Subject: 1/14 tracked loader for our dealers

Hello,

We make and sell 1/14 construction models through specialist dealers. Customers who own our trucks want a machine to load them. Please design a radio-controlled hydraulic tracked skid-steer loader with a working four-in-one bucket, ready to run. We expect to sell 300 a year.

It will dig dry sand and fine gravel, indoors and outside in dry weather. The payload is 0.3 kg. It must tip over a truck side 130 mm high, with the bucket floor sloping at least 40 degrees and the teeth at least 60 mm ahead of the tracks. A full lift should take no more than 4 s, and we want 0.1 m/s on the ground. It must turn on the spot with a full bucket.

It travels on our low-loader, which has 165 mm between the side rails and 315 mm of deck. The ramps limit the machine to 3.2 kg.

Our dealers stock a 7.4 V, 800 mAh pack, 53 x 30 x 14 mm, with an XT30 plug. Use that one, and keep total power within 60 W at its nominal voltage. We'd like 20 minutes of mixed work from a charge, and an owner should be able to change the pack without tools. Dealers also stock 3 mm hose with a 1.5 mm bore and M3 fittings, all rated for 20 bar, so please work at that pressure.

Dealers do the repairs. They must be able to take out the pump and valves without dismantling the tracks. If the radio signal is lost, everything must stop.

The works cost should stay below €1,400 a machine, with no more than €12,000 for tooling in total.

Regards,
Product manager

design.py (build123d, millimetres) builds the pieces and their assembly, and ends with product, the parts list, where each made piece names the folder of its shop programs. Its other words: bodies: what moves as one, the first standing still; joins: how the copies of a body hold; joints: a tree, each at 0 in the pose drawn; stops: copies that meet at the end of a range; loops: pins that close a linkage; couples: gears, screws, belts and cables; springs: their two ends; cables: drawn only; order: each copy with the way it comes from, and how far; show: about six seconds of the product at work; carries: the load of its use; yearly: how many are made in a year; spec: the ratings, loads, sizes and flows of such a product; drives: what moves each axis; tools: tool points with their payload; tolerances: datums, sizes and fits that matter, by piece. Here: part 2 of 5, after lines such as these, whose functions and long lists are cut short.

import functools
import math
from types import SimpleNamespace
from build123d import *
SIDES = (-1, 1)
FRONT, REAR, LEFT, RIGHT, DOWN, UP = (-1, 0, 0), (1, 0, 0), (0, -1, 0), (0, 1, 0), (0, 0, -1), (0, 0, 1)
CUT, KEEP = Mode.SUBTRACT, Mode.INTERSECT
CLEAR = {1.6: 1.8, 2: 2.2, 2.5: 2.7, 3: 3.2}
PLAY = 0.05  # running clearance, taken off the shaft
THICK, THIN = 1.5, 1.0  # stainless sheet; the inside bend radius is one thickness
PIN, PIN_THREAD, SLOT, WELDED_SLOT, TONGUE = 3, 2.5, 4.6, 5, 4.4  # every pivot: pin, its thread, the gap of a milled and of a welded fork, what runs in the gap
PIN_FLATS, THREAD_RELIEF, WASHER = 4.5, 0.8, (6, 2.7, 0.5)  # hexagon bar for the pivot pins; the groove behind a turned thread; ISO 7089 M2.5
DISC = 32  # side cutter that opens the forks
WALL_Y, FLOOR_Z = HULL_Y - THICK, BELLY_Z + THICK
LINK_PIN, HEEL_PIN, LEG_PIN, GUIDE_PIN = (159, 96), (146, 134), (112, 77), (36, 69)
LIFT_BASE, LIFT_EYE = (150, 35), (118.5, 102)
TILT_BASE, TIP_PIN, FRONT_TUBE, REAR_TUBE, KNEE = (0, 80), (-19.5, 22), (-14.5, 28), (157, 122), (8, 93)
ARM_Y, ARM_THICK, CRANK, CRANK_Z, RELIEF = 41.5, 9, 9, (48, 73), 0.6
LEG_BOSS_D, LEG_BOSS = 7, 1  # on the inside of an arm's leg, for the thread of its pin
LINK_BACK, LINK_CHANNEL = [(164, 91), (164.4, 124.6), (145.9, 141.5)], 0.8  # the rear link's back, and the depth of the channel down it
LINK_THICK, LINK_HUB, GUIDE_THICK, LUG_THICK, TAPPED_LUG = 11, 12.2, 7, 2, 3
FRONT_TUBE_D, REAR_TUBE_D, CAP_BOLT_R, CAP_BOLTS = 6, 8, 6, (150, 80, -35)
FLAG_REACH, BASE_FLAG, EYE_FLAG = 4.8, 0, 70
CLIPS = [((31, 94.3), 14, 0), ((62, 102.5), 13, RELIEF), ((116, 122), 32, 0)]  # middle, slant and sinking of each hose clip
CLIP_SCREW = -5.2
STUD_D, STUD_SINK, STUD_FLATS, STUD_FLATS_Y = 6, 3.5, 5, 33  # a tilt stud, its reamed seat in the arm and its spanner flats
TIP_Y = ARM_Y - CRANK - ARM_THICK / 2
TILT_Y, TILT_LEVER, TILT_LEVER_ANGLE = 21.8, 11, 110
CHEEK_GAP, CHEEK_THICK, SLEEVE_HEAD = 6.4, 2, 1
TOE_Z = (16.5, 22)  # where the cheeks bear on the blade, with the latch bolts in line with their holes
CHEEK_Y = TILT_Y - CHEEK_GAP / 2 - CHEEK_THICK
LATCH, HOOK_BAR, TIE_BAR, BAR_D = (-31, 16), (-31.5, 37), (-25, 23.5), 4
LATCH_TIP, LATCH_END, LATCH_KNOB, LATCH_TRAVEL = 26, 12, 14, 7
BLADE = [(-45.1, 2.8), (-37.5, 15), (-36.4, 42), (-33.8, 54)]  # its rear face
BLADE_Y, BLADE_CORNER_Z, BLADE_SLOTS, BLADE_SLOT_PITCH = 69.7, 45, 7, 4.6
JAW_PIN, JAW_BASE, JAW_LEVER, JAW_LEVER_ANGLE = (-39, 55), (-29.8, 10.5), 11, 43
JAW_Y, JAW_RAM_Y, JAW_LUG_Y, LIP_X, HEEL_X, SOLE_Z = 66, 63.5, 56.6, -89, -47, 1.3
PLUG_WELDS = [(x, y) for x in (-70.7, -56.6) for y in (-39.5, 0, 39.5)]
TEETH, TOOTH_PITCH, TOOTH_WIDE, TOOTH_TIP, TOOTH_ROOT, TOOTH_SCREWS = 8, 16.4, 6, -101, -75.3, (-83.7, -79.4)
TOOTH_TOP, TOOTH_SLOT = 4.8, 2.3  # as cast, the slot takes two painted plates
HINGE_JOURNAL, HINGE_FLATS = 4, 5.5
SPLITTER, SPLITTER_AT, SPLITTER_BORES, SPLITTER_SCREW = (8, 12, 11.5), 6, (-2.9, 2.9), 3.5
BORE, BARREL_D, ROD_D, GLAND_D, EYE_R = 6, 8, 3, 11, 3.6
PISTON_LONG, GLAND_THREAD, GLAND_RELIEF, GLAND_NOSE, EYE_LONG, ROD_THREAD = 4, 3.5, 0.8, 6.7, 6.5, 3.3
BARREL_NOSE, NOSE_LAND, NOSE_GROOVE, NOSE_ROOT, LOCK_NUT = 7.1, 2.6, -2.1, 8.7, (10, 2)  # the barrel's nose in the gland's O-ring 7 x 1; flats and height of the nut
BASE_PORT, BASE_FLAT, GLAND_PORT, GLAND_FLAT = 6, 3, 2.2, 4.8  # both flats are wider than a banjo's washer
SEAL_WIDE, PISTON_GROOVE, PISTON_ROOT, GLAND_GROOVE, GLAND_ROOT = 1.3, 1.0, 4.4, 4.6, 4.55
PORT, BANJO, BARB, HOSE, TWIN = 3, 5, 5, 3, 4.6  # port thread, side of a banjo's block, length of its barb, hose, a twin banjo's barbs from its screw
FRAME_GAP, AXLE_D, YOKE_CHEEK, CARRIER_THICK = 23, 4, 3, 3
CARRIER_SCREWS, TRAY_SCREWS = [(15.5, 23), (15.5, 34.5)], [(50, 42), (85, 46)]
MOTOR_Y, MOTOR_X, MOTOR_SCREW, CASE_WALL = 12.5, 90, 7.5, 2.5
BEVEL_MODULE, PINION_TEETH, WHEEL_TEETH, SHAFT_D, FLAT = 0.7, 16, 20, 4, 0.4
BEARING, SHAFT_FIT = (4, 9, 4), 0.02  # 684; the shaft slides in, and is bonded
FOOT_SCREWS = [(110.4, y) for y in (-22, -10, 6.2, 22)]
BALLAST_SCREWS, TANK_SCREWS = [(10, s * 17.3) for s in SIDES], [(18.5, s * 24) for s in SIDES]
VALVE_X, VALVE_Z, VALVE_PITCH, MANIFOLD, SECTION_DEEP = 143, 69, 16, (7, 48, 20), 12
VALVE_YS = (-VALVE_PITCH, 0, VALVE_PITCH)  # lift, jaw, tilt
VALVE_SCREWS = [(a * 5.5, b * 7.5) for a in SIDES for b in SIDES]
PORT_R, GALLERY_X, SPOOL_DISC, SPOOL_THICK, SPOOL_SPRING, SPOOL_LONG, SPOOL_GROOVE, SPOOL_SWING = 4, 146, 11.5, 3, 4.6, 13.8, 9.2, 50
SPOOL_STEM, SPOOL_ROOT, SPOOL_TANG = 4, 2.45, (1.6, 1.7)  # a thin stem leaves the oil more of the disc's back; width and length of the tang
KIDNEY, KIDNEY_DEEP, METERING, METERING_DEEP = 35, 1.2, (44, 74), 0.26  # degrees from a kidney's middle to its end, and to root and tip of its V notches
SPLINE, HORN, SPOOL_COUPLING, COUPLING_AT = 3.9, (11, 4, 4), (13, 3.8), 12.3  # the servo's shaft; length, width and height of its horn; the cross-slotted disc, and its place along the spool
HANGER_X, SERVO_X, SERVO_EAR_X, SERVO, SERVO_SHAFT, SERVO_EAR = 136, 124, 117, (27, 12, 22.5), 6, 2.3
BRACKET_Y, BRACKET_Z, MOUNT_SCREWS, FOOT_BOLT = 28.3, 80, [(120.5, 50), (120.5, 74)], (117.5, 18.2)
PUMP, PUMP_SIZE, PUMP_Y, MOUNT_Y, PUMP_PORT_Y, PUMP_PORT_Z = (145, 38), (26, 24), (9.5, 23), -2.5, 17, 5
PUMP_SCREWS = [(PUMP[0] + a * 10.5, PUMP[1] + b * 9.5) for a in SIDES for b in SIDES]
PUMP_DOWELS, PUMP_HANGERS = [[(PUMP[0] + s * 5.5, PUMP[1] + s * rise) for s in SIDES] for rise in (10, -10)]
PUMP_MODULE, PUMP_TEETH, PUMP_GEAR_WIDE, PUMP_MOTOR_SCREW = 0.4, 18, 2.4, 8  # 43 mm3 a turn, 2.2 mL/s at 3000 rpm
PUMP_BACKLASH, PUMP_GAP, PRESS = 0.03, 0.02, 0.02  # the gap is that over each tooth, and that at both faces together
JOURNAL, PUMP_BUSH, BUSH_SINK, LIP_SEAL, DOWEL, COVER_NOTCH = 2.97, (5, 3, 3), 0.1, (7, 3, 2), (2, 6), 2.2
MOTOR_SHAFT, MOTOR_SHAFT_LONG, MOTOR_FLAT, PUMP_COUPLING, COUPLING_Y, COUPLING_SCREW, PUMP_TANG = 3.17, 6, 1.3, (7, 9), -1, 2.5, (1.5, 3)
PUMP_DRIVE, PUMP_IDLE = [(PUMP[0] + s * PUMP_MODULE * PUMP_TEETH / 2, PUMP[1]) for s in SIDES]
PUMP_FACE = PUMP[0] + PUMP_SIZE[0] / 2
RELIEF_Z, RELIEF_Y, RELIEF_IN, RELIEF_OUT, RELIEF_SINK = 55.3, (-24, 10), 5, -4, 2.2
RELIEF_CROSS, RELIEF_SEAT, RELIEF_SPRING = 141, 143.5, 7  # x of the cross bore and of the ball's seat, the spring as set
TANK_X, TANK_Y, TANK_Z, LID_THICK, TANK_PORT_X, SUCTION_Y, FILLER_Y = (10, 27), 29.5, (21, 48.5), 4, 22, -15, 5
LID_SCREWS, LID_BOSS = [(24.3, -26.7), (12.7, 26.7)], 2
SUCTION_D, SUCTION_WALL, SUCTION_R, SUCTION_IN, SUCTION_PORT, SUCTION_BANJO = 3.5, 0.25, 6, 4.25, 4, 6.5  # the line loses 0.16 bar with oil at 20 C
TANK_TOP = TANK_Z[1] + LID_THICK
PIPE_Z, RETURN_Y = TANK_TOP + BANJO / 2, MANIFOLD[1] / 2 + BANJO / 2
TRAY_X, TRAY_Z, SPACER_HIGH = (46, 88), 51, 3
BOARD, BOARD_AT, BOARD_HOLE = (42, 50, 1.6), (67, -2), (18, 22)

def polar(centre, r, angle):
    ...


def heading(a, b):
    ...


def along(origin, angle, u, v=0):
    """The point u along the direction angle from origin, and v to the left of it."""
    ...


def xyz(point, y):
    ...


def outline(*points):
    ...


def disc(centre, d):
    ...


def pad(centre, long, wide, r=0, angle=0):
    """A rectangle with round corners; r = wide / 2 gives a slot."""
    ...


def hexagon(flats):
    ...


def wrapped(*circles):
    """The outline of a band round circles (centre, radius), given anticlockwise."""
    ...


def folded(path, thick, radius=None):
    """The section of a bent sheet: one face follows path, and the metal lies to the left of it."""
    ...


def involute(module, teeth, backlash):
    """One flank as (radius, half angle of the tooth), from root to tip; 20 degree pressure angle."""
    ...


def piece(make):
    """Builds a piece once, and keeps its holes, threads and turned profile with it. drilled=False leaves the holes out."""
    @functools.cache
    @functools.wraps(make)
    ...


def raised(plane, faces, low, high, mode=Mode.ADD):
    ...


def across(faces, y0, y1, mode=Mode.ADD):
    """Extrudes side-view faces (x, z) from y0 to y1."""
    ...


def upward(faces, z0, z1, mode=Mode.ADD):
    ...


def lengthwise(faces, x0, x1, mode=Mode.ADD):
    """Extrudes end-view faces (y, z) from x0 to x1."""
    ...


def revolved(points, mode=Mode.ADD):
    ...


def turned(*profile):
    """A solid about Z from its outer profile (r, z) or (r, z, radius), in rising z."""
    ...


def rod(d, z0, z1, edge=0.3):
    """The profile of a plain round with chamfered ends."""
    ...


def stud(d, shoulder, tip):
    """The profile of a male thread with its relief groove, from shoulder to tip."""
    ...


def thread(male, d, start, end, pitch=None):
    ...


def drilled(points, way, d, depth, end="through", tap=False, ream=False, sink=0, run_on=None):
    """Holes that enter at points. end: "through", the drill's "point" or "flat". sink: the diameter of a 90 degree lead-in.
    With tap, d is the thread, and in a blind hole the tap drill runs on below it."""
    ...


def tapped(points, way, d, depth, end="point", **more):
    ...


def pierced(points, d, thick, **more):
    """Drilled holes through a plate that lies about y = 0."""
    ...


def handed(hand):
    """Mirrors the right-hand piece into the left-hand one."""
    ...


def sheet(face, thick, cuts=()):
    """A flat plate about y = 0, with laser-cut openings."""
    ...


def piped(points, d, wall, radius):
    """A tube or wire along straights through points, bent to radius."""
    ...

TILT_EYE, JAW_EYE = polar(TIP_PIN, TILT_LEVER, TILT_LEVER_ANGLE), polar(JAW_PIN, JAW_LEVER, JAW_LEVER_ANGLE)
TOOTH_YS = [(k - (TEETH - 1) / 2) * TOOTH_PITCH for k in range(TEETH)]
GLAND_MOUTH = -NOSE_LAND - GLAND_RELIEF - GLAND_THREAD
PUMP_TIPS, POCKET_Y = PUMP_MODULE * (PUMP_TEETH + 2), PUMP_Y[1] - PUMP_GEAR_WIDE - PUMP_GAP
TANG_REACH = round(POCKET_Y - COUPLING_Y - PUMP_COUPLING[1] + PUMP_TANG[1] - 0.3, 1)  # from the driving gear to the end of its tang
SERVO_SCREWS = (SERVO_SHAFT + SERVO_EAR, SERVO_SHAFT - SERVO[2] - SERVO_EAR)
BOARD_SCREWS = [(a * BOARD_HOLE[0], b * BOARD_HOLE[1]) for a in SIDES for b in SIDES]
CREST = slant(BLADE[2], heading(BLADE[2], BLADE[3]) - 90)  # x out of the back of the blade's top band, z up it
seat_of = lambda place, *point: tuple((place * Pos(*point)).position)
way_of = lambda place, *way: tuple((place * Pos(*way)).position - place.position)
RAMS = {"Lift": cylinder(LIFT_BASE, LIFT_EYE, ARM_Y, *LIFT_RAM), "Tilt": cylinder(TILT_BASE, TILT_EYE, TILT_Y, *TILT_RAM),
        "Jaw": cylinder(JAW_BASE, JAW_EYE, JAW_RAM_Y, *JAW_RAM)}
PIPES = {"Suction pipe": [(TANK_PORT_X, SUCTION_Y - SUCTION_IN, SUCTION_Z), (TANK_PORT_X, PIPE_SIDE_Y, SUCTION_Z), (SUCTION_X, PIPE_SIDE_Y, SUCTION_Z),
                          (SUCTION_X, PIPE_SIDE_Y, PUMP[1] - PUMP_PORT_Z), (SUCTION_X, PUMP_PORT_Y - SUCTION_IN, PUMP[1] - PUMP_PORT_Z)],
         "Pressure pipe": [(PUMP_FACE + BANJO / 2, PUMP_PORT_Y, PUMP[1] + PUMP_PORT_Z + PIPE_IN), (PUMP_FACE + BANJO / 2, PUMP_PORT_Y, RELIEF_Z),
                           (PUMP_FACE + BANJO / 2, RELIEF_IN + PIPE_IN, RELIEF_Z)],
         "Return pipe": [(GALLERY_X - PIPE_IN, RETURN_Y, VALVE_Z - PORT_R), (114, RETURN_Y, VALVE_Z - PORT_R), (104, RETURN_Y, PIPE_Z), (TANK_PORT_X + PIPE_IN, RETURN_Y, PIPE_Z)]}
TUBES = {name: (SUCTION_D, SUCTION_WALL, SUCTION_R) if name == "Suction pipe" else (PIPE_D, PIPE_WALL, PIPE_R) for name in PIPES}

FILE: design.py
def bevel_tooth(teeth, cone, reach):
    """One straight tooth on +x; the pitch cone's apex is the origin."""
    virtual = teeth / math.cos(cone)
    flank = involute(BEVEL_MODULE, virtual, 0.07)
    flank[0] = (flank[0][0] - 0.2, flank[0][1])
    spot = lambda r, a: Vector(reach * math.sin(cone) + (u := r * math.cos(a) - BEVEL_MODULE * virtual / 2) * math.cos(cone), r * math.sin(a), reach * math.cos(cone) - u * math.sin(cone))
    points = [spot(r, -a) for r, a in flank] + [spot(r, a) for r, a in flank[::-1]]
    return Solid.make_loft([Wire.make_polygon([p * f for p in points]) for f in (0.7, 1)], ruled=True)


@piece
def make_bevel_gear(teeth, mate, back, screw):
    """Catalogue bevel gear with a 4 bore and an M2.5 set screw hole; back and screw are measured from the cone's apex."""
    cone, reach = math.atan2(teeth, mate), BEVEL_MODULE * math.hypot(teeth, mate) / 2
    on_cone = lambda u, f: (f * (reach * math.sin(cone) + u * math.cos(cone)), f * (reach * math.cos(cone) - u * math.sin(cone)))
    small, large, heel = on_cone(-1.25 * BEVEL_MODULE, 0.7), on_cone(-1.25 * BEVEL_MODULE, 1), on_cone(-1.6, 1)
    tooth = bevel_tooth(teeth, cone, reach)
    with BuildPart() as gear:
        revolved([(SHAFT_D / 2, small[1]), small, large, heel, (heel[0], back - 0.4), (2.75, back - 0.4), (2.75, back), (SHAFT_D / 2, back)])
        add([Rot(0, 0, 360 * k / teeth) * tooth for k in range(teeth)])
        tapped((heel[0], 0, screw), FRONT, 2.5, heel[0] - 1, "through")
    return gear.part


@piece
def make_gearmotor():
    """20 mm gearmotor; its face is z = 0."""
    with BuildPart() as motor:
        upward(disc((0, 0), 20), -18, 0)
        upward(disc((0, 0), 6.9), 0, 1)
        upward(pad((0, 0), 15, 19.6, 6), -41, -18)
        upward([disc((0, 0), 6), *[pad((0, s * 7), 2, 0.5) for s in SIDES]], -43, -41)
        drilled((0, 0, 1), DOWN, SHAFT_D + PLAY, 9, "flat")
        tapped([(0, s * MOTOR_SCREW, 0) for s in SIDES], DOWN, 2.5, 4.5)
    return motor.part


@piece
def make_gearmotor_shaft():
    with BuildPart() as shaft:
        turned(*rod(SHAFT_D, -7.9, 9.6))
        lengthwise(pad((0, 7), 2 * SHAFT_D, 8), SHAFT_D / 2 - FLAT, SHAFT_D, CUT)
    return shaft.part


# ---------------------------------------------------------------- lift linkage

FORK_CUTS = {"leg": (polar(LEG_PIN, 11.5, 240), 240), "eye": (polar(LIFT_EYE, 11.7, 318), 318), "heel": (polar(HEEL_PIN, 10.8, 140), 140)}  # the side cutter's centre and way out


def arm_outline():
    return outline((-25.5, 21.4, 0.8), (-23.6, 18.5, 0.8), (-14.3, 18.6, 1.5), (-11.3, 21.5, 2), (-5, 41, 60), (5, 73, 26), (40, 88, 40), (78, 98, 60), (107.8, 101, 12),
                   (107.8, 72.8, 4.1), (116.2, 72.8, 4.1), (116.4, 96, 2.2), (122.6, 97.5, 4), (128, 115, 30), (136, 128, 14), (150.4, 129.4, 4.3), (150.4, 138.7, 4.3),
                   (123, 138.2, 32), (100, 118, 16), (7.2, 97.6, 1.6), (2.2, 98, 0.8), (-7.2, 80.5, 12), (-17.8, 32, 14))


@piece
def make_arm(hand):
    """About the middle plane of its rear half."""
    half, (low, high) = ARM_THICK / 2, CRANK_Z
    beam = outline((10, 104), (17, 99.5, 3), (44.5, 101.5, 2), (47, 94.5, 2), (24, 82), (24, 75), (98, 90), (92, 101, 3), (72.5, 102.5, 2), (72.5, 106.5, 2), (100, 119, 3), (100, 126))
    with BuildPart() as arm:
        across(arm_outline(), -half - CRANK, half)
        lengthwise([outline((y - CRANK, 10), (y - CRANK, low, 12), (y, high, 12), (y, 145), (4 * y, 145), (4 * y, 10)) for y in (-half, half)], -30, 60, CUT)
        lengthwise(pad((-half - CRANK / 2, 100), CRANK, 90), 60, 155, CUT)
        across(beam.cut(pad((60, 102), 8, 4.6, 1.8, 13)).faces(), half - RELIEF, half, CUT)
        across(beam, -half, RELIEF - half, CUT)
        across(outline((91, 108.3, 1.6), (112, 106, 2), (116, 119, 20), (125, 130.5, 1.6), (111, 122, 20)), half - RELIEF, half, CUT)
        for s in SIDES:
            across(disc(HEEL_PIN, 14), s * TONGUE / 2, s * half, CUT)
        across(disc(LEG_PIN, LEG_BOSS_D), -half - LEG_BOSS, -half)
        across([disc(FORK_CUTS[fork][0], DISC) for fork in ("leg", "eye")], -SLOT / 2, SLOT / 2, CUT)
        drilled(xyz(HEEL_PIN, TONGUE / 2), LEFT, PIN, TONGUE, ream=True, sink=PIN + 0.6)
        drilled(xyz(LIFT_EYE, half), LEFT, PIN, ARM_THICK, ream=True, sink=PIN + 0.6)
        drilled(xyz(LEG_PIN, half), LEFT, PIN, half, ream=True)
        tapped(xyz(LEG_PIN, -half - LEG_BOSS), RIGHT, PIN_THREAD, half + LEG_BOSS - SLOT / 2, "through")
        tapped(xyz(polar(LIFT_EYE, FLAG_REACH, EYE_FLAG), half), LEFT, 1.6, 3.6)
        drilled(xyz(TIP_PIN, half - CRANK), LEFT, AXLE_D, ARM_THICK, ream=True, sink=AXLE_D + 0.6)
        for point, y, d in ((FRONT_TUBE, half - CRANK, 2.5), (TILT_BASE, half, 2.5), (KNEE, half, 2)):
            drilled(xyz(point, y), LEFT, CLEAR[d], ARM_THICK)
            drilled(xyz(point, y), LEFT, 2 * d, d, "flat")
        drilled(xyz(TILT_BASE, -half), RIGHT, STUD_D, STUD_SINK, "flat", ream=True)
        tapped([xyz(along(at, angle, 0, CLIP_SCREW), sunk - half) for at, angle, sunk in CLIPS], RIGHT, 1.6, 3.6)
        handed(hand)
    return arm.part


def link_back(out):
    """The rear link's back, so far outside it, with the radius of its corner."""
    foot, corner, top = LINK_BACK
    rise, lean = heading(foot, corner), heading(corner, top)
    return [along(foot, rise, -1, -out), (*polar(corner, out / math.cos(math.radians(lean - rise) / 2), (rise + lean) / 2 - 90), 5 + out), along(top, lean, 0, -out)]


@piece
def make_rear_link(hand):
    half, hub, (foot, corner, top) = LINK_THICK / 2, LINK_HUB / 2, LINK_BACK
    with BuildPart() as link:
        sheet(outline((154, 91, 4.9), (*foot, 4.9), (*corner, 5), (*top, 5.2), (138.4, 133.6, 5.2), (149.6, 122, 12), (154, 101, 20)), LINK_THICK)
        across([disc(LINK_PIN, 8), disc(HEEL_PIN, 9)], -hub, hub)
        across([disc(FORK_CUTS["heel"][0], DISC), outline(*link_back(-LINK_CHANNEL), *link_back(3)[::-1])], -SLOT / 2, SLOT / 2, CUT)
        drilled(xyz(LINK_PIN, hub), LEFT, PIN, LINK_HUB, ream=True, sink=PIN + 0.6)
        drilled(xyz(HEEL_PIN, hub), LEFT, PIN, hub, ream=True)
        pierced([REAR_TUBE], REAR_TUBE_D, LINK_THICK, ream=True)
        tapped(xyz(HEEL_PIN, -hub), RIGHT, PIN_THREAD, hub - SLOT / 2, "through")
        tapped([xyz(polar(REAR_TUBE, CAP_BOLT_R, a), half) for a in CAP_BOLTS], LEFT, 1.6, 3.6)
        tapped((foot[0] - LINK_CHANNEL + 0.2, 0, LINK_PIN[1]), FRONT, 2.5, 3.7, "through")
        handed(hand)
    return link.part


@piece
def make_guide_link():
    """Along x from its front pin."""
    long = math.dist(GUIDE_PIN, LEG_PIN)
    with BuildPart() as link:
        sheet(pad((long / 2, 0), long + 7.6, 7.6, 3.8), GUIDE_THICK)
        for s in SIDES:
            across([pad((0, 0), 14, 12), pad((long, 0), 14, 12)], s * TONGUE / 2, s * GUIDE_THICK, CUT)
            across(pad((long / 2, 0), long - 19, 4.4, 2.2), s * (GUIDE_THICK / 2 - 1.2), s * GUIDE_THICK, CUT)
        pierced([(0, 0), (long, 0)], PIN, TONGUE, ream=True, sink=PIN + 0.6)
    return link.part


@piece
def make_cross_bar(d, long, screw):
    """Cross tubes and axles, with a screw in each end."""
    with BuildPart() as tube:
        turned(*rod(d, -long / 2, long / 2, 0.2))
        for s in SIDES:
            tapped((0, 0, s * long / 2), (0, 0, -s), screw, 2.8 * screw)
    return tube.part


@piece
def make_tube_cap():
    with BuildPart() as cap:
        sheet(wrapped(*[(polar((0, 0), CAP_BOLT_R, a), 2.1) for a in sorted(CAP_BOLTS)]), THIN)
        across(disc((0, 0), 11), -THIN / 2, THIN / 2)
        across([disc((0, 0), CLEAR[2.5]), *[disc(polar((0, 0), CAP_BOLT_R, a), CLEAR[1.6]) for a in CAP_BOLTS]], -THIN, THIN, CUT)
        with BuildSketch(Plane.XZ):
            for middle in (115, 295):
                SlotArc(Edge.make_three_point_arc(*[polar((0, 0), 3.4, middle + a) for a in (-45, 0, 45)]), 1)
        extrude(amount=THIN, both=True, mode=CUT)
    return cap.part


@piece
def make_pivot_pin(journal, threaded):
    """The head bears at z = 0; the shoulder stops on the far cheek, so the fork isn't pinched."""
    r, head = (PIN - PLAY) / 2, [(2.6, 0), (2.6, 1.4), (2.2, 1.7)]
    with BuildPart() as pin:
        turned(*(stud(PIN_THREAD, -journal, -journal - threaded) + [(r, -journal)] if threaded else rod(2 * r, -journal, 0)[:2]), (r, 0), *head)
        upward(disc((0, 0), 8).cut(hexagon(PIN_FLATS)).faces(), 0, 2, CUT)
    return pin.part


@piece
def make_hinge_pin():
    """The head's underside is z = 0; a spigot locates it in the jaw's side."""
    r, spigot, journal = (HINGE_JOURNAL - PLAY) / 2, (PIN - PLAY) / 2, BLADE_Y - JAW_Y + 0.2
    end = -journal - THICK + 0.1
    with BuildPart() as pin:
        turned(*stud(PIN_THREAD, end, end - 2.8), (spigot, end), (spigot, -journal), (r, -journal), (r, 0), (3.2, 0), (3.2, 1.4), (2.7, 1.7))
        upward(disc((0, 0), 8).cut(hexagon(HINGE_FLATS)).faces(), 0, 2, CUT)
    return pin.part


@piece
def make_flag_pin(long):
    r = (PIN - PLAY) / 2
    with BuildPart() as pin:
        turned(*rod(2 * r, -long, 0)[:2], (r, 0), (1.02, 0), (1.02, 1.1), (0.82, 1.3))  # 0.04 tight in its flag
    return pin.part


@piece
def make_pin_flag():
    with BuildPart() as flag:
        upward(wrapped(((0, 0), 2.8), ((FLAG_REACH, 0), 2)), 0, THIN)
        upward(disc((FLAG_REACH, 0), CLEAR[1.6]), 0, THIN, CUT)
        drilled((0, 0, THIN), DOWN, 2, THIN, ream=True)
    return flag.part


@piece
def make_tilt_stud():
    """z is the distance from the machine's middle."""
    r, body, inner, outer = (PIN - PLAY) / 2, (STUD_D - SHAFT_FIT) / 2, TILT_Y - SLOT / 2, ARM_Y - ARM_THICK / 2 + STUD_SINK
    with BuildPart() as post:
        turned(*stud(PIN_THREAD, inner, inner - 3.6), (r, inner), (r, inner + SLOT), (body - 0.4, inner + SLOT), (body, inner + SLOT + 0.4), (body, outer - 0.7), (body - 0.3, outer))
        for s in SIDES:
            lengthwise(pad((0, STUD_FLATS_Y), 2 * STUD_D, 4), s * STUD_FLATS / 2, s * STUD_D, CUT)
        tapped((0, 0, outer), DOWN, 2.5, 6)
    return post.part


@piece
def make_knee_block():
    """Carries the jaw hose's bulkhead passage; about its screw, its seat on the arm at y = 3.5."""
    with BuildPart() as block:
        sheet(pad((0, 3.5), 9, 13, 1), 7)
        tapped((0, 3.5, 0), LEFT, 2, 7, "through")
        tapped((-4.5, 0, 6.5), REAR, PORT, 9, "through")
    return block.part


@piece
def make_hose_clip():
    """Stands on z = 0, with three hoses side by side under it."""
    with BuildPart() as clip:
        lengthwise(outline((CLIP_SCREW - 1.9, 0), (-3.4, 0), (-3.4, 3.1, 1), (5.9, 3.1, 1), (5.9, 0), (6.9, 0), (6.9, 4.1, 1.2), (-3.5, 4.1), (-3.5, 2.6), (CLIP_SCREW - 1.9, 2.6)), -3, 3)
        upward(pad((0, -3.4), 6, 1.6), 2, 4.1)
        upward(disc((0, CLIP_SCREW), 3.4), 2.6, 5, CUT)
        upward(disc((0, CLIP_SCREW), CLEAR[1.6]), 0, 5, CUT)
    return clip.part


# ---------------------------------------------------------------- cylinders: z along the rod, the eye's hole along y, the port on +x

def ball(neck):
    """The profile of an eye's ball, from its crown to where it meets a neck of that radius."""
    swing = math.pi - math.asin(neck / EYE_R)
    reach = EYE_R * math.tan(swing / 4)
    corner = lambda f: (math.hypot(EYE_R, reach) * math.sin(swing * f), -math.hypot(EYE_R, reach) * math.cos(swing * f), EYE_R)
    return [(0, -EYE_R), corner(0.25), corner(0.75), (neck, -EYE_R * math.cos(swing))]


def eye_flats(z0, z1):
    for s in SIDES:
        across(pad((0, (z0 + z1) / 2), 12, z1 - z0), s * TONGUE / 2, s * 6, CUT)


@piece
def make_barrel(kind):
    ram, r, nose = RAMS[kind], BARREL_D / 2, BARREL_NOSE / 2
    end, neck = ram.floor, ram.floor - NOSE_LAND - GLAND_RELIEF
    with BuildPart() as barrel:
        turned(*ball(2.1), (2.1, 3.7), (r, 3.7), (r, neck - 0.3), (nose, neck), (nose, end - 0.5), (nose - 0.2, end))
        thread(True, BARREL_D, (0, 0, neck), (0, 0, end + GLAND_MOUTH - LOCK_NUT[1] - 0.7))
        eye_flats(-5, 3.7)
        lengthwise(pad((0, BASE_PORT - 0.5), 12, BANJO + 1.4), BASE_FLAT, 6, CUT)
        if kind == "Lift":  # room for the barb, which lies along the barrel
            lengthwise(pad((0, BASE_PORT + BARB), 12, BANJO + 0.4), BASE_FLAT + 0.55, 6, CUT)
        drilled((0, 0, end), DOWN, BORE, end - ram.foot, "flat", ream=True, sink=BORE + 0.3)
        drilled((0, 0, ram.foot), DOWN, 3.4, ram.foot - BASE_PORT - 1.4, "point")
        tapped((BASE_FLAT, 0, BASE_PORT), FRONT, PORT, 3)
        pierced([(0, 0)], PIN, TONGUE, ream=True)
    return barrel.part


@piece
def make_gland():
    """z = 0 is its floor, which stops the piston. It seals round the barrel's nose, so it can be backed off by up to a turn to aim its port, and is then locked by the nut."""
    with BuildPart() as gland:
        turned(*rod(GLAND_D, GLAND_MOUTH, GLAND_NOSE, 0.4))
        lengthwise(pad((0, GLAND_PORT), 12, BANJO + 0.6), GLAND_FLAT, 6, CUT)
        tapped((0, 0, GLAND_MOUTH), UP, BARREL_D, GLAND_THREAD, "flat", run_on=GLAND_RELIEF)
        drilled((0, 0, -NOSE_LAND), UP, BARREL_NOSE + PLAY, NOSE_LAND, "flat")
        drilled((0, 0, 0), UP, 4, 3.6, "flat")
        drilled((0, 0, 3.6), UP, ROD_D, GLAND_NOSE - 3.6, ream=True)
        for root, start in ((NOSE_ROOT, NOSE_GROOVE), (GLAND_ROOT, GLAND_GROOVE)):
            upward(disc((0, 0), root), start, start + SEAL_WIDE, CUT)
        tapped((GLAND_FLAT, 0, GLAND_PORT), FRONT, PORT, GLAND_FLAT - 1.3, "through")
    return gland.part


def seal_groove(r, root, start):
    return [(r, start), (root / 2, start), (root / 2, start + SEAL_WIDE), (r, start + SEAL_WIDE)]


@piece
def make_piston():
    r = (BORE - PLAY) / 2
    with BuildPart() as piston:
        turned((r - 0.4, 0), (r, 0.4), *seal_groove(r, PISTON_ROOT, PISTON_GROOVE), (r, PISTON_LONG - 0.2), (r - 0.2, PISTON_LONG))
        tapped((0, 0, PISTON_LONG), DOWN, PIN_THREAD, PISTON_LONG, "through")
    return piston.part


@piece
def make_rod(kind):
    long, r = RAMS[kind].rod, (ROD_D - PLAY) / 2
    with BuildPart() as ram:
        turned(*stud(PIN_THREAD, 0, -ROD_THREAD), (r, 0), (r, long - 0.6), (PIN_THREAD / 2, long), *stud(PIN_THREAD, long, long + ROD_THREAD))  # the taper leads the rod seal on
    return ram.part


@piece
def make_rod_eye():
    with BuildPart() as eye:
        turned(*ball(2.1), (2.1, EYE_LONG - 0.2), (1.9, EYE_LONG))
        eye_flats(-5, 3.7)
        tapped((0, 0, EYE_LONG), DOWN, PIN_THREAD, ROD_THREAD + 0.7, run_on=1.6)
        pierced([(0, 0)], PIN, TONGUE, ream=True)
    return eye.part


# ---------------------------------------------------------------- coupler

@piece
def make_coupler_cheek(inner):
    with BuildPart() as cheek:
        sheet(outline((-35, 11.8, 3), (-24, 12.5, 4), (-15.2, 20, 4.3), (-15.2, 26.3, 4.2), (-20.6, 26.3, 1.1), (-20.2, 35.6, 3), (-26.5, 37.2, 3), (-29.5, 41, 2.6), (-34.9, 40, 2.6),
                      (-35, 25, 2), *[(blade_x(z), z) for z in TOE_Z[::-1]]), CHEEK_THICK)  # the notch behind takes the front tube when tilted fully back
        pierced([TIP_PIN], AXLE_D, CHEEK_THICK, ream=True)
        if inner:
            pierced([LATCH], 4.5, CHEEK_THICK)
            pierced([HOOK_BAR, TIE_BAR], 2.5, CHEEK_THICK)
            pierced([TILT_EYE], PIN, CHEEK_THICK, ream=True)
        else:
            pierced([LATCH], PIN + 0.4, CHEEK_THICK)
            pierced([TILT_EYE], PIN_THREAD, CHEEK_THICK, tap=True)
    return cheek.part


def spigoted(d, spigot):
    """The profile of a bar between the inner cheeks."""
    end, r = CHEEK_Y + CHEEK_THICK, spigot / 2 - PLAY
    half = [(d / 2, CHEEK_Y), (r, CHEEK_Y), (r, end - 0.2), (r - 0.2, end)]
    return [(r, -z) for r, z in half[::-1]] + half


@piece
def make_tip_sleeve():
    """The bucket's main pin, through the arm's tip and both cheeks; z is the distance from the machine's middle."""
    r, head = (AXLE_D - PLAY) / 2, TIP_Y + ARM_THICK + 0.1
    with BuildPart() as sleeve:
        turned(*rod(2 * r, CHEEK_Y, head, 0.2)[:2], (r, head), (2.8, head), (2.8, head + SLEEVE_HEAD - 0.2), (2.6, head + SLEEVE_HEAD))
        drilled((0, 0, CHEEK_Y), UP, CLEAR[2], head + SLEEVE_HEAD - CHEEK_Y)
    return sleeve.part


@piece
def make_coupler_bar():
    with BuildPart() as bar:
        turned(*spigoted(BAR_D, 2.5))
    return bar.part


@piece
def make_latch_tube():
    with BuildPart() as tube:
        turned(*spigoted(6, 4.5))
        lengthwise([pad((0, s * (LATCH_KNOB - LATCH_TRAVEL / 2)), LATCH_TRAVEL + 1.6, CLEAR[1.6], CLEAR[1.6] / 2, 90) for s in SIDES], 0.8, 4, CUT)  # the knobs run free, and stop at the ends
        drilled((0, 0, CHEEK_Y + CHEEK_THICK), DOWN, PIN, 2 * (CHEEK_Y + CHEEK_THICK), ream=True)
    return tube.part


@piece
def make_latch_bolt():
    r = (PIN - PLAY) / 2
    with BuildPart() as bolt:
        turned((r - 0.2, LATCH_END), (r, LATCH_END + 0.2), (r, LATCH_TIP - 0.7), (r - 0.7, LATCH_TIP))
        tapped((r, 0, LATCH_KNOB), FRONT, 1.6, 2 * r, "through")
    return bolt.part


# ---------------------------------------------------------------- bucket

def blade_x(z):
    """The blade's rear face at that height."""
    (x0, z0), (x1, z1) = next(pair for pair in zip(BLADE, BLADE[1:]) if z <= pair[1][1])
    return x0 + (x1 - x0) * (z - z0) / (z1 - z0)


@piece
def make_blade():
    band = Plane(CREST * Plane.YZ.location)
    high, corner = math.dist(*BLADE[2:]), BLADE_CORNER_Z - BLADE[2][1]
    with BuildPart() as blade:
        across(folded(BLADE, THICK), -BLADE_Y, BLADE_Y)
        raised(band, [outline((s * 41, high + 0.5), (s * 47, high, 6), (s * 57, corner, 5), (s * 75, corner), (s * 75, high + 3), (s * 41, high + 3)) for s in SIDES], -3, 1, CUT)
        raised(band, [pad((s * (9.5 + k * BLADE_SLOT_PITCH), 7.6), 4.6, 2, 1, 90) for s in SIDES for k in range(BLADE_SLOTS)], -3, 1, CUT)
        drilled([seat_of(CREST, 0, s * SPLITTER_SCREW, SPLITTER_AT) for s in SIDES], way_of(CREST, *FRONT), CLEAR[1.6], THICK)
    return blade.part


@piece
def make_blade_sole():
    with BuildPart() as sole:
        across(folded([(HEEL_X + 0.4, SOLE_Z), (BLADE[1][0], SOLE_Z), (BLADE[1][0], 12.4)], THICK), -BLADE_Y, BLADE_Y)
    return sole.part


@piece
def make_blade_end():
    with BuildPart() as end:
        sheet(outline((HEEL_X + 0.4, SOLE_Z), (-37, SOLE_Z, 2), (-26, 7.5, 3), (-26, 15, 3), (-33.5, 30, 10), (-34.6, 59.4, 4), (-43.2, 59.4, 4), (-43.5, 14, 10), (HEEL_X + 0.4, 9, 2)), THICK)
        pierced([JAW_PIN], HINGE_JOURNAL, THICK, ream=True)
        pierced([JAW_BASE], PIN, THICK, ream=True)
    return end.part


@piece
def make_ram_lug():
    with BuildPart() as lug:
        sheet(outline((BLADE[1][0], 5), (-26.5, 7.5, 3), (-26.5, 14.5, 3), (blade_x(22), 22), (blade_x(15.6), 15.6), (BLADE[1][0], 12.4)), THICK)
        pierced([JAW_BASE], PIN_THREAD + PLAY, THICK)
    return lug.part


@piece
def make_latch_lug():
    with BuildPart() as lug:
        sheet(outline((BLADE[1][0], 10.5), (-27.6, 12.6, 3), (-27.6, 19.4, 3), (blade_x(21), 21), (blade_x(15.6), 15.6), (BLADE[1][0], 12.4)), 4)
        pierced([LATCH], PIN + 0.3, 4)
    return lug.part


@piece
def make_bucket_hook():
    (x, z), r = HOOK_BAR, BAR_D / 2
    with BuildPart() as hook:
        sheet(outline((blade_x(33), 33), (x - r - 0.1, 34.5), (x - r - 0.1, z + r, r), (x + r + 0.1, z + r, r), (x + r + 0.1, z - 1.2), (x + r + 2.2, z - 1.2), (x + r + 2.2, 41.5, 3),
                      (blade_x(41.5), 41.5)), 4)
    return hook.part


@piece
def make_jaw_floor(lower):
    """Two plates, plug-welded through the lower one."""
    half = JAW_Y + THICK * lower
    with BuildPart() as floor:
        upward(pad(((LIP_X + HEEL_X) / 2, 0), HEEL_X - LIP_X, 2 * half), 0, THIN)
        upward([disc((x, y), CLEAR[1.6]) for x in TOOTH_SCREWS for y in TOOTH_YS], 0, THIN, CUT)
        if lower:
            upward([disc(p, 2.6) for p in PLUG_WELDS] + [pad((HEEL_X - 2.3, s * half), 2.2, 2 * THICK) for s in SIDES], 0, THIN, CUT)
    return floor.part


def lever_corners():
    """The top of the jaw, round its rod pin and hinge."""
    return [(-42.5, 48.5, 3), (-38, 50, 3), (*along(JAW_EYE, JAW_LEVER_ANGLE, 3.3, -3.3), 3.2), (*along(JAW_EYE, JAW_LEVER_ANGLE, 3.3, 3.3), 3.2), (-44, 57, 8)]


@piece
def make_jaw_side():
    z = SOLE_Z + THIN
    with BuildPart() as side:
        sheet(outline((LIP_X, z), (HEEL_X - 3.3, z), (HEEL_X - 3.3, SOLE_Z), (HEEL_X - 1.3, SOLE_Z), (HEEL_X - 1.3, z), (HEEL_X, z), (HEEL_X, 4.4), (-39.7, 16, 3), (-38.8, 42, 3),
                      *lever_corners()[1:], (-52, 38, 10), (-56, 34, 10), (LIP_X, 5.5)), THICK)
        pierced([JAW_PIN], PIN, THICK, ream=True)
        pierced([JAW_EYE], PIN_THREAD + PLAY, THICK)
    return side.part


JAW_WEB = ((-45.2, 54), (-51.6, 39))


@piece
def make_jaw_ear():
    with BuildPart() as ear:
        sheet(outline(JAW_WEB[1], (-46, 38, 2), *lever_corners()), THICK)
        pierced([JAW_EYE], PIN, THICK, ream=True)
    return ear.part


@piece
def make_jaw_web():
    with BuildPart() as web:
        across(folded(list(JAW_WEB), THICK), -WELDED_SLOT / 2, WELDED_SLOT / 2)
    return web.part


@piece
def make_side_cutter():
    with BuildPart() as cutter:
        sheet(outline((LIP_X - 0.8, SOLE_Z), (-79, SOLE_Z, 1), (-76, 14.5, 1), (-80.5, 14, 1), (LIP_X - 0.8, 5.5)), THIN)
    return cutter.part

@piece
def make_tooth():
    with BuildPart() as tooth:
        sheet(outline((TOOTH_TIP, 0), (TOOTH_ROOT, 0), (TOOTH_ROOT, TOOTH_TOP, 0.6), (LIP_X - 0.5, TOOTH_TOP, 6), (TOOTH_TIP, 0.6)), TOOTH_WIDE)
        across(pad((LIP_X + 9.9, SOLE_Z + TOOTH_SLOT / 2), 20, TOOTH_SLOT), -TOOTH_WIDE, TOOTH_WIDE, CUT)
        across(outline((TOOTH_ROOT - 3, SOLE_Z + TOOTH_SLOT / 2), (TOOTH_ROOT, SOLE_Z - 0.3), (TOOTH_ROOT, SOLE_Z + TOOTH_SLOT + 0.3)), -TOOTH_WIDE, TOOTH_WIDE, CUT)  # lead-in
        drilled([(x, 0, 0) for x in TOOTH_SCREWS], UP, CLEAR[1.6], TOOTH_TOP, sink=3.2)
    return tooth.part


@piece
def make_splitter():
    """Two tees, one above the other; its seat on the blade is x = 0."""
    deep, wide, high = SPLITTER
    with BuildPart() as block:
        lengthwise(pad((0, 0), wide, high), 0, deep)
        for z in SPLITTER_BORES:
            tapped((deep - 3.2, wide / 2, z), LEFT, PORT, wide, "through")
            tapped((deep, 0, z), FRONT, PORT, 2.6, run_on=0.8)
        tapped([(0, s * SPLITTER_SCREW, 0) for s in SIDES], REAR, 1.6, 3)
    return block.part


# ---------------------------------------------------------------- hydraulic unit

@piece
def make_manifold():
    """Pressure gallery above, return gallery below, six working ports between; about the middle of its sealing face."""
    deep, wide, high = MANIFOLD
    gallery, screws = GALLERY_X - VALVE_X, [(y + a, b) for y in VALVE_YS for a, b in VALVE_SCREWS]
    with BuildPart() as manifold:
        lengthwise(pad((0, 0), wide, high), 0, deep)
        lengthwise([pad(((k - 1.5) * VALVE_PITCH, s * high / 2), 9.6, 9.4, 2.1) for k in range(4) for s in SIDES], deep - 2.2, deep, CUT)
        drilled([(deep - 2.2, y, z) for y, z in screws], FRONT, CLEAR[2], deep - 2.2)
        ports = [y + s * PORT_R for y in VALVE_YS for s in SIDES]
        drilled([(deep, y, 0) for y in ports], FRONT, 1.5, deep)
        tapped([(deep, y, 0) for y in ports], FRONT, PORT, 3.2)
        for z, d in ((PORT_R, 2.8), (-PORT_R, 1.7)):
            drilled([(0, y, z) for y in VALVE_YS], REAR, d, gallery, "point")
        for s in SIDES:
            for end in SIDES:  # from both ends; the left one is plugged
                drilled((gallery, end * wide / 2, s * PORT_R), (0, -end, 0), 2, wide / 2 + 0.5, "point")
                tapped((gallery, end * wide / 2, s * PORT_R), (0, -end, 0), PORT, 3.9)
        drilled((gallery, VALVE_YS[0], -high / 2), UP, 1.5, high / 2 - PORT_R, "point")
    return manifold.part


@piece
def make_valve_section():
    """About the spool; its sealing face is x = 0."""
    low, top, recess = -MANIFOLD[2] / 2, BRACKET_Z - VALVE_Z, SPOOL_THICK + SPOOL_SPRING
    with BuildPart() as section:
        lengthwise(pad((0, (low + top) / 2), VALVE_PITCH - 0.2, top - low, 0.8), -SECTION_DEEP, 0)
        lengthwise(disc((0, 0), 14), -0.8, 0, CUT)  # O-ring 12 x 1
        lengthwise(disc((0, 0), SPOOL_DISC + 0.2), -SPOOL_THICK - 0.3, 0, CUT)
        lengthwise(disc((0, 0), 8.5), -recess, 0, CUT)  # seat of the spool's spring
        drilled((-recess, 0, 0), FRONT, SPOOL_STEM, SECTION_DEEP - recess, ream=True, sink=SPOOL_STEM + 0.8)
        tapped([(0, y, z) for y, z in VALVE_SCREWS], FRONT, 2, 4)
        tapped((HANGER_X - VALVE_X, 0, top), DOWN, 2, 4.2)
        tapped((HANGER_X - VALVE_X, 0, low), UP, 2, 3.4)
    return section.part


def metering_notches():
    """Root and tip of the V notch at each end of both kidneys."""
    return [[polar((0, 0), PORT_R, middle + s * angle) for angle in METERING] for middle in (0, 180) for s in SIDES]


def tang(wide, z0, z1):
    """Leaves a tongue along y on the end of a shaft."""
    upward([pad((s * (wide / 2 + 2), 0), 4, 8) for s in SIDES], z0, z1, CUT)


@piece
def make_spool():
    """A face valve: its two kidneys join pressure and return to the working ports, from 5 to 32 degrees through their tapered notches alone.
    A spring, and oil let through from the pressure kidney, keep its ground face on the manifold. Inside"""
    r, deep = (SPOOL_STEM - PLAY) / 2, METERING_DEEP
    with BuildPart() as spool:
        turned(*rod(SPOOL_DISC, 0, SPOOL_THICK, 0.2), (r, SPOOL_THICK), *seal_groove(r, SPOOL_ROOT, SPOOL_GROOVE), (r, SPOOL_LONG - 0.3), (r - 0.3, SPOOL_LONG))
        tang(SPOOL_TANG[0], SPOOL_LONG - SPOOL_TANG[1], SPOOL_LONG)
        with BuildSketch():
            for middle in (0, 180):
                SlotArc(Edge.make_three_point_arc(*[polar((0, 0), PORT_R, middle + a * KIDNEY) for a in (-1, 0, 1)]), 1.7)
        extrude(amount=KIDNEY_DEEP, mode=CUT)
        for root, tip in metering_notches():
            vee = Plane(root, x_dir=UP, z_dir=Vector(tip) - Vector(root)) * outline((deep, 0), (-deep, 2 * deep), (-deep, -2 * deep))
            extrude(vee, amount=math.dist(root, tip), dir=Vector(*tip, -deep) - Vector(root), mode=CUT)
        drilled((PORT_R, 0, KIDNEY_DEEP), UP, 1.2, SPOOL_THICK - KIDNEY_DEEP)
    return spool.part


@piece
def make_spool_coupling():
    """An Oldham disc: one slot takes the spool's tang and the other the servo's horn, so the spool is keyed to neutral and still floats."""
    d, long = SPOOL_COUPLING
    with BuildPart() as coupling:
        turned(*rod(d, 0, long, 0.2))
        upward(pad((0, 0), SPOOL_TANG[0] + PLAY, 2 * d), 0, SPOOL_TANG[1], CUT)
        upward(pad((0, 0), 2 * d, HORN[1] + PLAY), long - 1.3, long, CUT)
    return coupling.part


@piece
def make_servo_mount():
    middle = VALVE_Z + SERVO_SHAFT - SERVO[2] / 2
    with BuildPart() as mount:
        lengthwise(pad((0, (46 + BRACKET_Z - 0.2) / 2), 2 * BRACKET_Y, BRACKET_Z - 0.2 - 46, 1.6), SERVO_EAR_X, SERVO_X)
        lengthwise([pad((y, middle), SERVO[1] + 0.4, SERVO[2] + 0.4, 1.7) for y in VALVE_YS] + [pad((RETURN_Y + 2, VALVE_Z - PORT_R), 7.6, 3.6, 1.8)], SERVO_EAR_X, SERVO_X, CUT)
        tapped([(SERVO_EAR_X, y, VALVE_Z + z) for y in VALVE_YS for z in SERVO_SCREWS], REAR, 2, SERVO_X - SERVO_EAR_X, "through")
        for s in SIDES:
            tapped([xyz(p, s * BRACKET_Y) for p in MOUNT_SCREWS], (0, -s, 0), 2, 4)
    return mount.part


@piece
def make_valve_bracket():
    y, top = BRACKET_Y + THICK, BRACKET_Z + THICK
    with BuildPart() as bracket:
        lengthwise(folded([(y, FLOOR_Z), (y, top), (-y, top), (-y, FLOOR_Z)], THICK), 110, 160)
        across(outline((114.6, FLOOR_Z + 0.3, 1), (134, FLOOR_Z + 0.3, 3), (158.6, 25.8, 1), (158.6, 51, 2), (139.2, 51, 3), (139.2, top + 1), (SERVO_EAR_X, top + 1), (SERVO_EAR_X, 54, 3), (114.6, 46, 3)), -y, y, KEEP)
        across([disc(p, CLEAR[2]) for p in [*MOUNT_SCREWS, FOOT_BOLT]], -y, y, CUT)
        across([disc(p, CLEAR[2]) for p in PUMP_HANGERS], 0, y, CUT)
        upward([pad((HANGER_X, v), 4, CLEAR[2], CLEAR[2] / 2, 90) for v in VALVE_YS], BRACKET_Z, top, CUT)
    return bracket.part


@piece
def make_bracket_foot():
    with BuildPart() as foot:
        upward(pad((114.4, 0), 12.8, 2 * BRACKET_Y, 1), FLOOR_Z, FLOOR_Z + 7)
        tapped([(x, y, FLOOR_Z + 7) for x, y in FOOT_SCREWS], DOWN, 2, 7, "through")
        for s in SIDES:
            tapped(xyz(FOOT_BOLT, s * BRACKET_Y), (0, -s, 0), 2, 4.2)
    return foot.part


def pump_outline():
    return pad(PUMP, *PUMP_SIZE, 1.5)


def bush_seats(y, way):
    drilled([xyz(p, y) for p in (PUMP_DRIVE, PUMP_IDLE)], way, PUMP_BUSH[0] - PRESS, PUMP_BUSH[2] + 0.6, "flat", ream=True)


@piece
def make_pump_body():
    (near, far), pocket, gears = PUMP_Y, PUMP_TIPS + 2 * PUMP_GAP, (PUMP_DRIVE, PUMP_IDLE)
    inlet, outlet = [(PUMP[0], PUMP[1] + s * PUMP_PORT_Z) for s in SIDES]
    seal_floor, bush_floor = near + LIP_SEAL[2] + 0.5, POCKET_Y - PUMP_BUSH[2] - 0.6
    vent = Vector(xyz(polar(PUMP_DRIVE, 2.6, heading(PUMP_DRIVE, inlet)), seal_floor))
    to_inlet = Vector(xyz(inlet, PUMP_PORT_Y)) - vent
    with BuildPart() as body:
        across(pump_outline(), near, far)
        across([*[disc(p, pocket - 0.3) for p in gears], pad(PUMP, 2 * PUMP_PORT_Z + 3.2, 3.2, 1.6, 90)], POCKET_Y, far, CUT)
        drilled([xyz(p, far) for p in gears], LEFT, pocket, far - POCKET_Y, "flat")
        across(disc(PUMP, 19.4).cut(disc(PUMP, 16.8)).faces(), far - 0.8, far, CUT)  # O-ring 17 x 1
        drilled([xyz(p, near) for p in PUMP_SCREWS], RIGHT, CLEAR[2], far - near)
        drilled([xyz(p, far) for p in PUMP_DOWELS], LEFT, DOWEL[0], DOWEL[1] / 2 + 1, "point", ream=True)
        bush_seats(POCKET_Y, LEFT)
        drilled(xyz(PUMP_DRIVE, near), RIGHT, LIP_SEAL[0], seal_floor - near, "flat", ream=True)
        drilled(xyz(PUMP_DRIVE, seal_floor), RIGHT, 3.4, bush_floor - seal_floor)
        drilled(tuple(vent - to_inlet.normalized()), tuple(to_inlet.normalized()), 1.2, to_inlet.length + 0.5, "point")  # keeps the lip seal at suction pressure
        for port, bore, thread_d in ((inlet, 3, SUCTION_PORT), (outlet, 2, PORT)):
            drilled(xyz(port, POCKET_Y), LEFT, bore, POCKET_Y - PUMP_PORT_Y, "point")
            drilled((PUMP_FACE, PUMP_PORT_Y, port[1]), FRONT, bore, PUMP_FACE - PUMP[0], "point")
            tapped((PUMP_FACE, PUMP_PORT_Y, port[1]), FRONT, thread_d, thread_d + 0.2)
    return body.part


@piece
def make_pump_cover():
    """The pump's own four screws lie in its notches; two more hang it on the bracket."""
    near, corners = PUMP_Y[1], [(PUMP[0] + a * PUMP_SIZE[0] / 2, PUMP[1] + b * PUMP_SIZE[1] / 2) for a in SIDES for b in SIDES]
    with BuildPart() as cover:
        across(pump_outline(), near, BRACKET_Y)
        across([pad(p, 9.6, 9.6, 2.1) for p in corners], BRACKET_Y - COVER_NOTCH, BRACKET_Y, CUT)
        drilled([xyz(p, BRACKET_Y - COVER_NOTCH) for p in PUMP_SCREWS], LEFT, CLEAR[2], BRACKET_Y - COVER_NOTCH - near)
        drilled([xyz(p, near) for p in PUMP_DOWELS], RIGHT, DOWEL[0], DOWEL[1] / 2 + 1, "point", ream=True)
        tapped([xyz(p, BRACKET_Y) for p in PUMP_HANGERS], LEFT, 2, BRACKET_Y - near, "through")
        bush_seats(near, RIGHT)
    return cover.part


@piece
def make_pump_mount():
    screws = [polar(PUMP_DRIVE, PUMP_MOTOR_SCREW, a) for a in (90, 270)]
    with BuildPart() as mount:
        across(pump_outline(), MOUNT_Y, PUMP_Y[0])
        drilled(xyz(PUMP_DRIVE, PUMP_Y[0]), LEFT, PUMP_COUPLING[0] + 0.5, PUMP_Y[0] - MOUNT_Y)
        drilled([xyz(p, PUMP_Y[0]) for p in screws], LEFT, CLEAR[3], PUMP_Y[0] - MOUNT_Y)
        drilled([xyz(p, PUMP_Y[0]) for p in screws], LEFT, 6, PUMP_Y[0] - MOUNT_Y - 3, "flat")
        tapped([xyz(p, PUMP_Y[0]) for p in PUMP_SCREWS], LEFT, 2, 4)
        drilled((PUMP_FACE, COUPLING_Y + COUPLING_SCREW, PUMP[1]), FRONT, 3, PUMP_FACE - PUMP_DRIVE[0] - 2, "through")  # for the coupling's key
    return mount.part


@piece
def make_pump_gear(driving):
    """In one piece with its two journals."""
    near, far = -TANG_REACH if driving else -PUMP_BUSH[2], PUMP_GEAR_WIDE + PUMP_BUSH[2]
    flank, step = involute(PUMP_MODULE, PUMP_TEETH, PUMP_BACKLASH), 360 / PUMP_TEETH
    side = lambda k, s: [polar((0, 0), r, k * step + s * math.degrees(a)) for r, a in flank]
    rim = []
    for k in range(PUMP_TEETH):
        up, down = side(k, -1), side(k, 1)
        rim += [Edge.make_line(*up[:2]), Edge.make_three_point_arc(*up[1:]), Edge.make_line(up[3], down[3]), Edge.make_three_point_arc(*down[:0:-1]),
                Edge.make_line(down[1], down[0]), Edge.make_line(down[0], side(k + 1, -1)[0])]
    with BuildPart() as gear:
        turned(*rod(JOURNAL, near, far))
        upward(Face(Wire(rim)), 0, PUMP_GEAR_WIDE)
        if driving:
            tang(PUMP_TANG[0], near, near + PUMP_TANG[1])
    return gear.part


@piece
def make_pump_coupling():
    """On the motor's flat."""
    d, long = PUMP_COUPLING
    with BuildPart() as coupling:
        turned(*rod(d, 0, long))
        upward(pad((0, 0), PUMP_TANG[0] + 0.1, 2 * d), long - PUMP_TANG[1], long, CUT)
        drilled((0, 0, 0), UP, round(MOTOR_SHAFT, 1), MOUNT_Y + MOTOR_SHAFT_LONG - COUPLING_Y + 0.2, "point")
        tapped((d / 2, 0, COUPLING_SCREW), FRONT, 2, d / 2 - 1, "through")
    return coupling.part


@piece
def make_pump_stator():
    """Outrunner: base and wound core; its mounting face is z = 0."""
    with BuildPart() as stator:
        revolved([(1.65, 0), (13, 0), (13, -4), (4, -4), (4, -7), (10.4, -7), (10.4, -19), (1.65, -19)])
        tapped([(s * PUMP_MOTOR_SCREW, 0, 0) for s in SIDES], DOWN, 3, 4, "through")
    return stator.part


@piece
def make_pump_rotor():
    end, r = MOTOR_SHAFT_LONG, MOTOR_SHAFT / 2
    with BuildPart() as rotor:
        revolved([(0, -24.5), (9, -24.5), (13, -22), (13, -4.5), (10.8, -4.5), (10.8, -20), (3, -20), (3, -19.1), (r, -19.1), (r, end - 0.3), (r - 0.3, end), (0, end)])
        upward([disc(polar((0, 0), 7, 72 * k), 4) for k in range(5)], -25, -19.5, CUT)
        upward(pad((0, MOTOR_FLAT + 1), 4, 2), 1, end, CUT)
    return rotor.part


@piece
def make_relief_block():
    """A sprung ball between the pressure bore and the return gallery, set with a key through the rear door."""
    top = VALVE_Z - MANIFOLD[2] / 2
    low = 2 * RELIEF_Z - top
    with BuildPart() as block:
        upward(pad(((133 + PUMP_FACE) / 2, sum(RELIEF_Y) / 2), PUMP_FACE - 133, RELIEF_Y[1] - RELIEF_Y[0], 1), low, top)
        drilled([(HANGER_X, y, low) for y in VALVE_YS[:2]], UP, CLEAR[2], top - low)
        drilled([(HANGER_X, y, low) for y in VALVE_YS[:2]], UP, 4.2, RELIEF_SINK, "flat")
        drilled((RELIEF_CROSS, RELIEF_Y[1], RELIEF_Z), LEFT, 2.4, RELIEF_Y[1] - VALVE_YS[0] + 1.2, "point")
        tapped((RELIEF_CROSS, RELIEF_Y[1], RELIEF_Z), LEFT, PORT, 3.9)
        drilled((PUMP_FACE, VALVE_YS[0], RELIEF_Z), FRONT, 2.2, PUMP_FACE - RELIEF_CROSS, "point")
        tapped((PUMP_FACE, VALVE_YS[0], RELIEF_Z), FRONT, 4, 7, run_on=PUMP_FACE - RELIEF_SEAT - 7)
        drilled((GALLERY_X, VALVE_YS[0], top), DOWN, 1.5, top - RELIEF_Z)
        drilled((GALLERY_X, VALVE_YS[0], top), DOWN, 4, 0.8, "flat")  # O-ring 2 x 1
        for y in (RELIEF_IN, RELIEF_OUT):
            drilled((PUMP_FACE, y, RELIEF_Z), FRONT, 2, PUMP_FACE - RELIEF_CROSS, "point")
            tapped((PUMP_FACE, y, RELIEF_Z), FRONT, PORT, 3.2)
    return block.part


def tank_outline():
    return pad((sum(TANK_X) / 2, 0), TANK_X[1] - TANK_X[0], 2 * TANK_Y, 2)


@piece
def make_ballast():
    with BuildPart() as ballast:
        upward(pad(((5 + TANK_X[1]) / 2, 0), TANK_X[1] - 5, 2 * TANK_Y, 2), FLOOR_Z, TANK_Z[0])
        tapped([(x, y, FLOOR_Z) for x, y in BALLAST_SCREWS], UP, 2, TANK_Z[0] - FLOOR_Z, "through")
        drilled([(x, y, FLOOR_Z) for x, y in TANK_SCREWS], UP, CLEAR[2], TANK_Z[0] - FLOOR_Z)
        drilled([(x, y, FLOOR_Z) for x, y in TANK_SCREWS], UP, 4.2, 2.9, "flat")
    return ballast.part


@piece
def make_tank():
    front, rear, y, corner = TANK_X[0] + 1.5, TANK_X[1] - 1.5, TANK_Y - 1.5, 6  # two corners stay solid for the lid's screws
    with BuildPart() as tank:
        upward(tank_outline(), *TANK_Z)
        upward(outline((front, -y, 3.2), (rear - corner, -y, 3.2), (rear, corner - y, 3.2), (rear, y, 3.2), (front + corner, y, 3.2), (front, y - corner, 3.2)), TANK_Z[0] + 5.5, TANK_Z[1], CUT)
        tapped([(x, y, TANK_Z[0]) for x, y in TANK_SCREWS], UP, 2, 3)
        tapped([(*p, TANK_Z[1]) for p in LID_SCREWS], DOWN, 2, 4.5)
    return tank.part


@piece
def make_tank_lid():
    """Screwed down on flange sealant, so that the strainer can be cleaned."""
    with BuildPart() as lid:
        upward(tank_outline(), TANK_Z[1], TANK_TOP)
        upward(disc((TANK_PORT_X, SUCTION_Y), SUCTION_PORT + 2.6), TANK_Z[1] - LID_BOSS, TANK_Z[1])
        upward(disc((TANK_PORT_X, FILLER_Y), 9.4), TANK_TOP, TANK_TOP + LID_BOSS)
        tapped((TANK_PORT_X, SUCTION_Y, TANK_TOP), DOWN, SUCTION_PORT, LID_THICK + LID_BOSS, "through")
        tapped((TANK_PORT_X, RETURN_Y, TANK_TOP), DOWN, PORT, LID_THICK, "through")
        tapped((TANK_PORT_X, FILLER_Y, TANK_TOP + LID_BOSS), DOWN, 6, LID_THICK + LID_BOSS, "through")
        drilled([(*p, TANK_TOP) for p in LID_SCREWS], DOWN, CLEAR[2], LID_THICK)
    return lid.part


@piece
def make_filler_plug():
    with BuildPart() as plug:
        thread(True, 6, (0, 0, -5.5), (0, 0, -1.6))
        turned((2.3, -5.5), (3, -4.8), (3, -1.6), (2.3, -1.6), (2.3, 0), (4.6, 0), (4.6, 2.6), (4, 3))
        upward(disc((0, 0), 12).cut(hexagon(8)).faces(), 0, 3, CUT)
        upward(pad((0, 0), 12, 1.2), 1.8, 3, CUT)  # a screwdriver reaches it past the nose panel's lip
        drilled((0, 0, 3), DOWN, 1.5, 8.5)  # breather
    return plug.part


@piece
def make_pipe(name):
    with BuildPart() as pipe:
        piped(PIPES[name], *TUBES[name])
    return pipe.part


@piece
def make_tray():
    with BuildPart() as tray:
        lengthwise(folded([(WALL_Y, 38.5), (WALL_Y, TRAY_Z + THIN), (-WALL_Y, TRAY_Z + THIN), (-WALL_Y, 38.5)], THIN), *TRAY_X)
        upward(pad((BOARD_AT[0], 0), 22, 26, 4), TRAY_Z, TRAY_Z + THIN, CUT)
        drilled([(BOARD_AT[0] + x, BOARD_AT[1] + y, TRAY_Z + THIN) for x, y in BOARD_SCREWS], DOWN, CLEAR[2], THIN)
        for s in SIDES:
            drilled([xyz(p, s * WALL_Y) for p in TRAY_SCREWS], (0, -s, 0), CLEAR[2], THIN)
    return tray.part
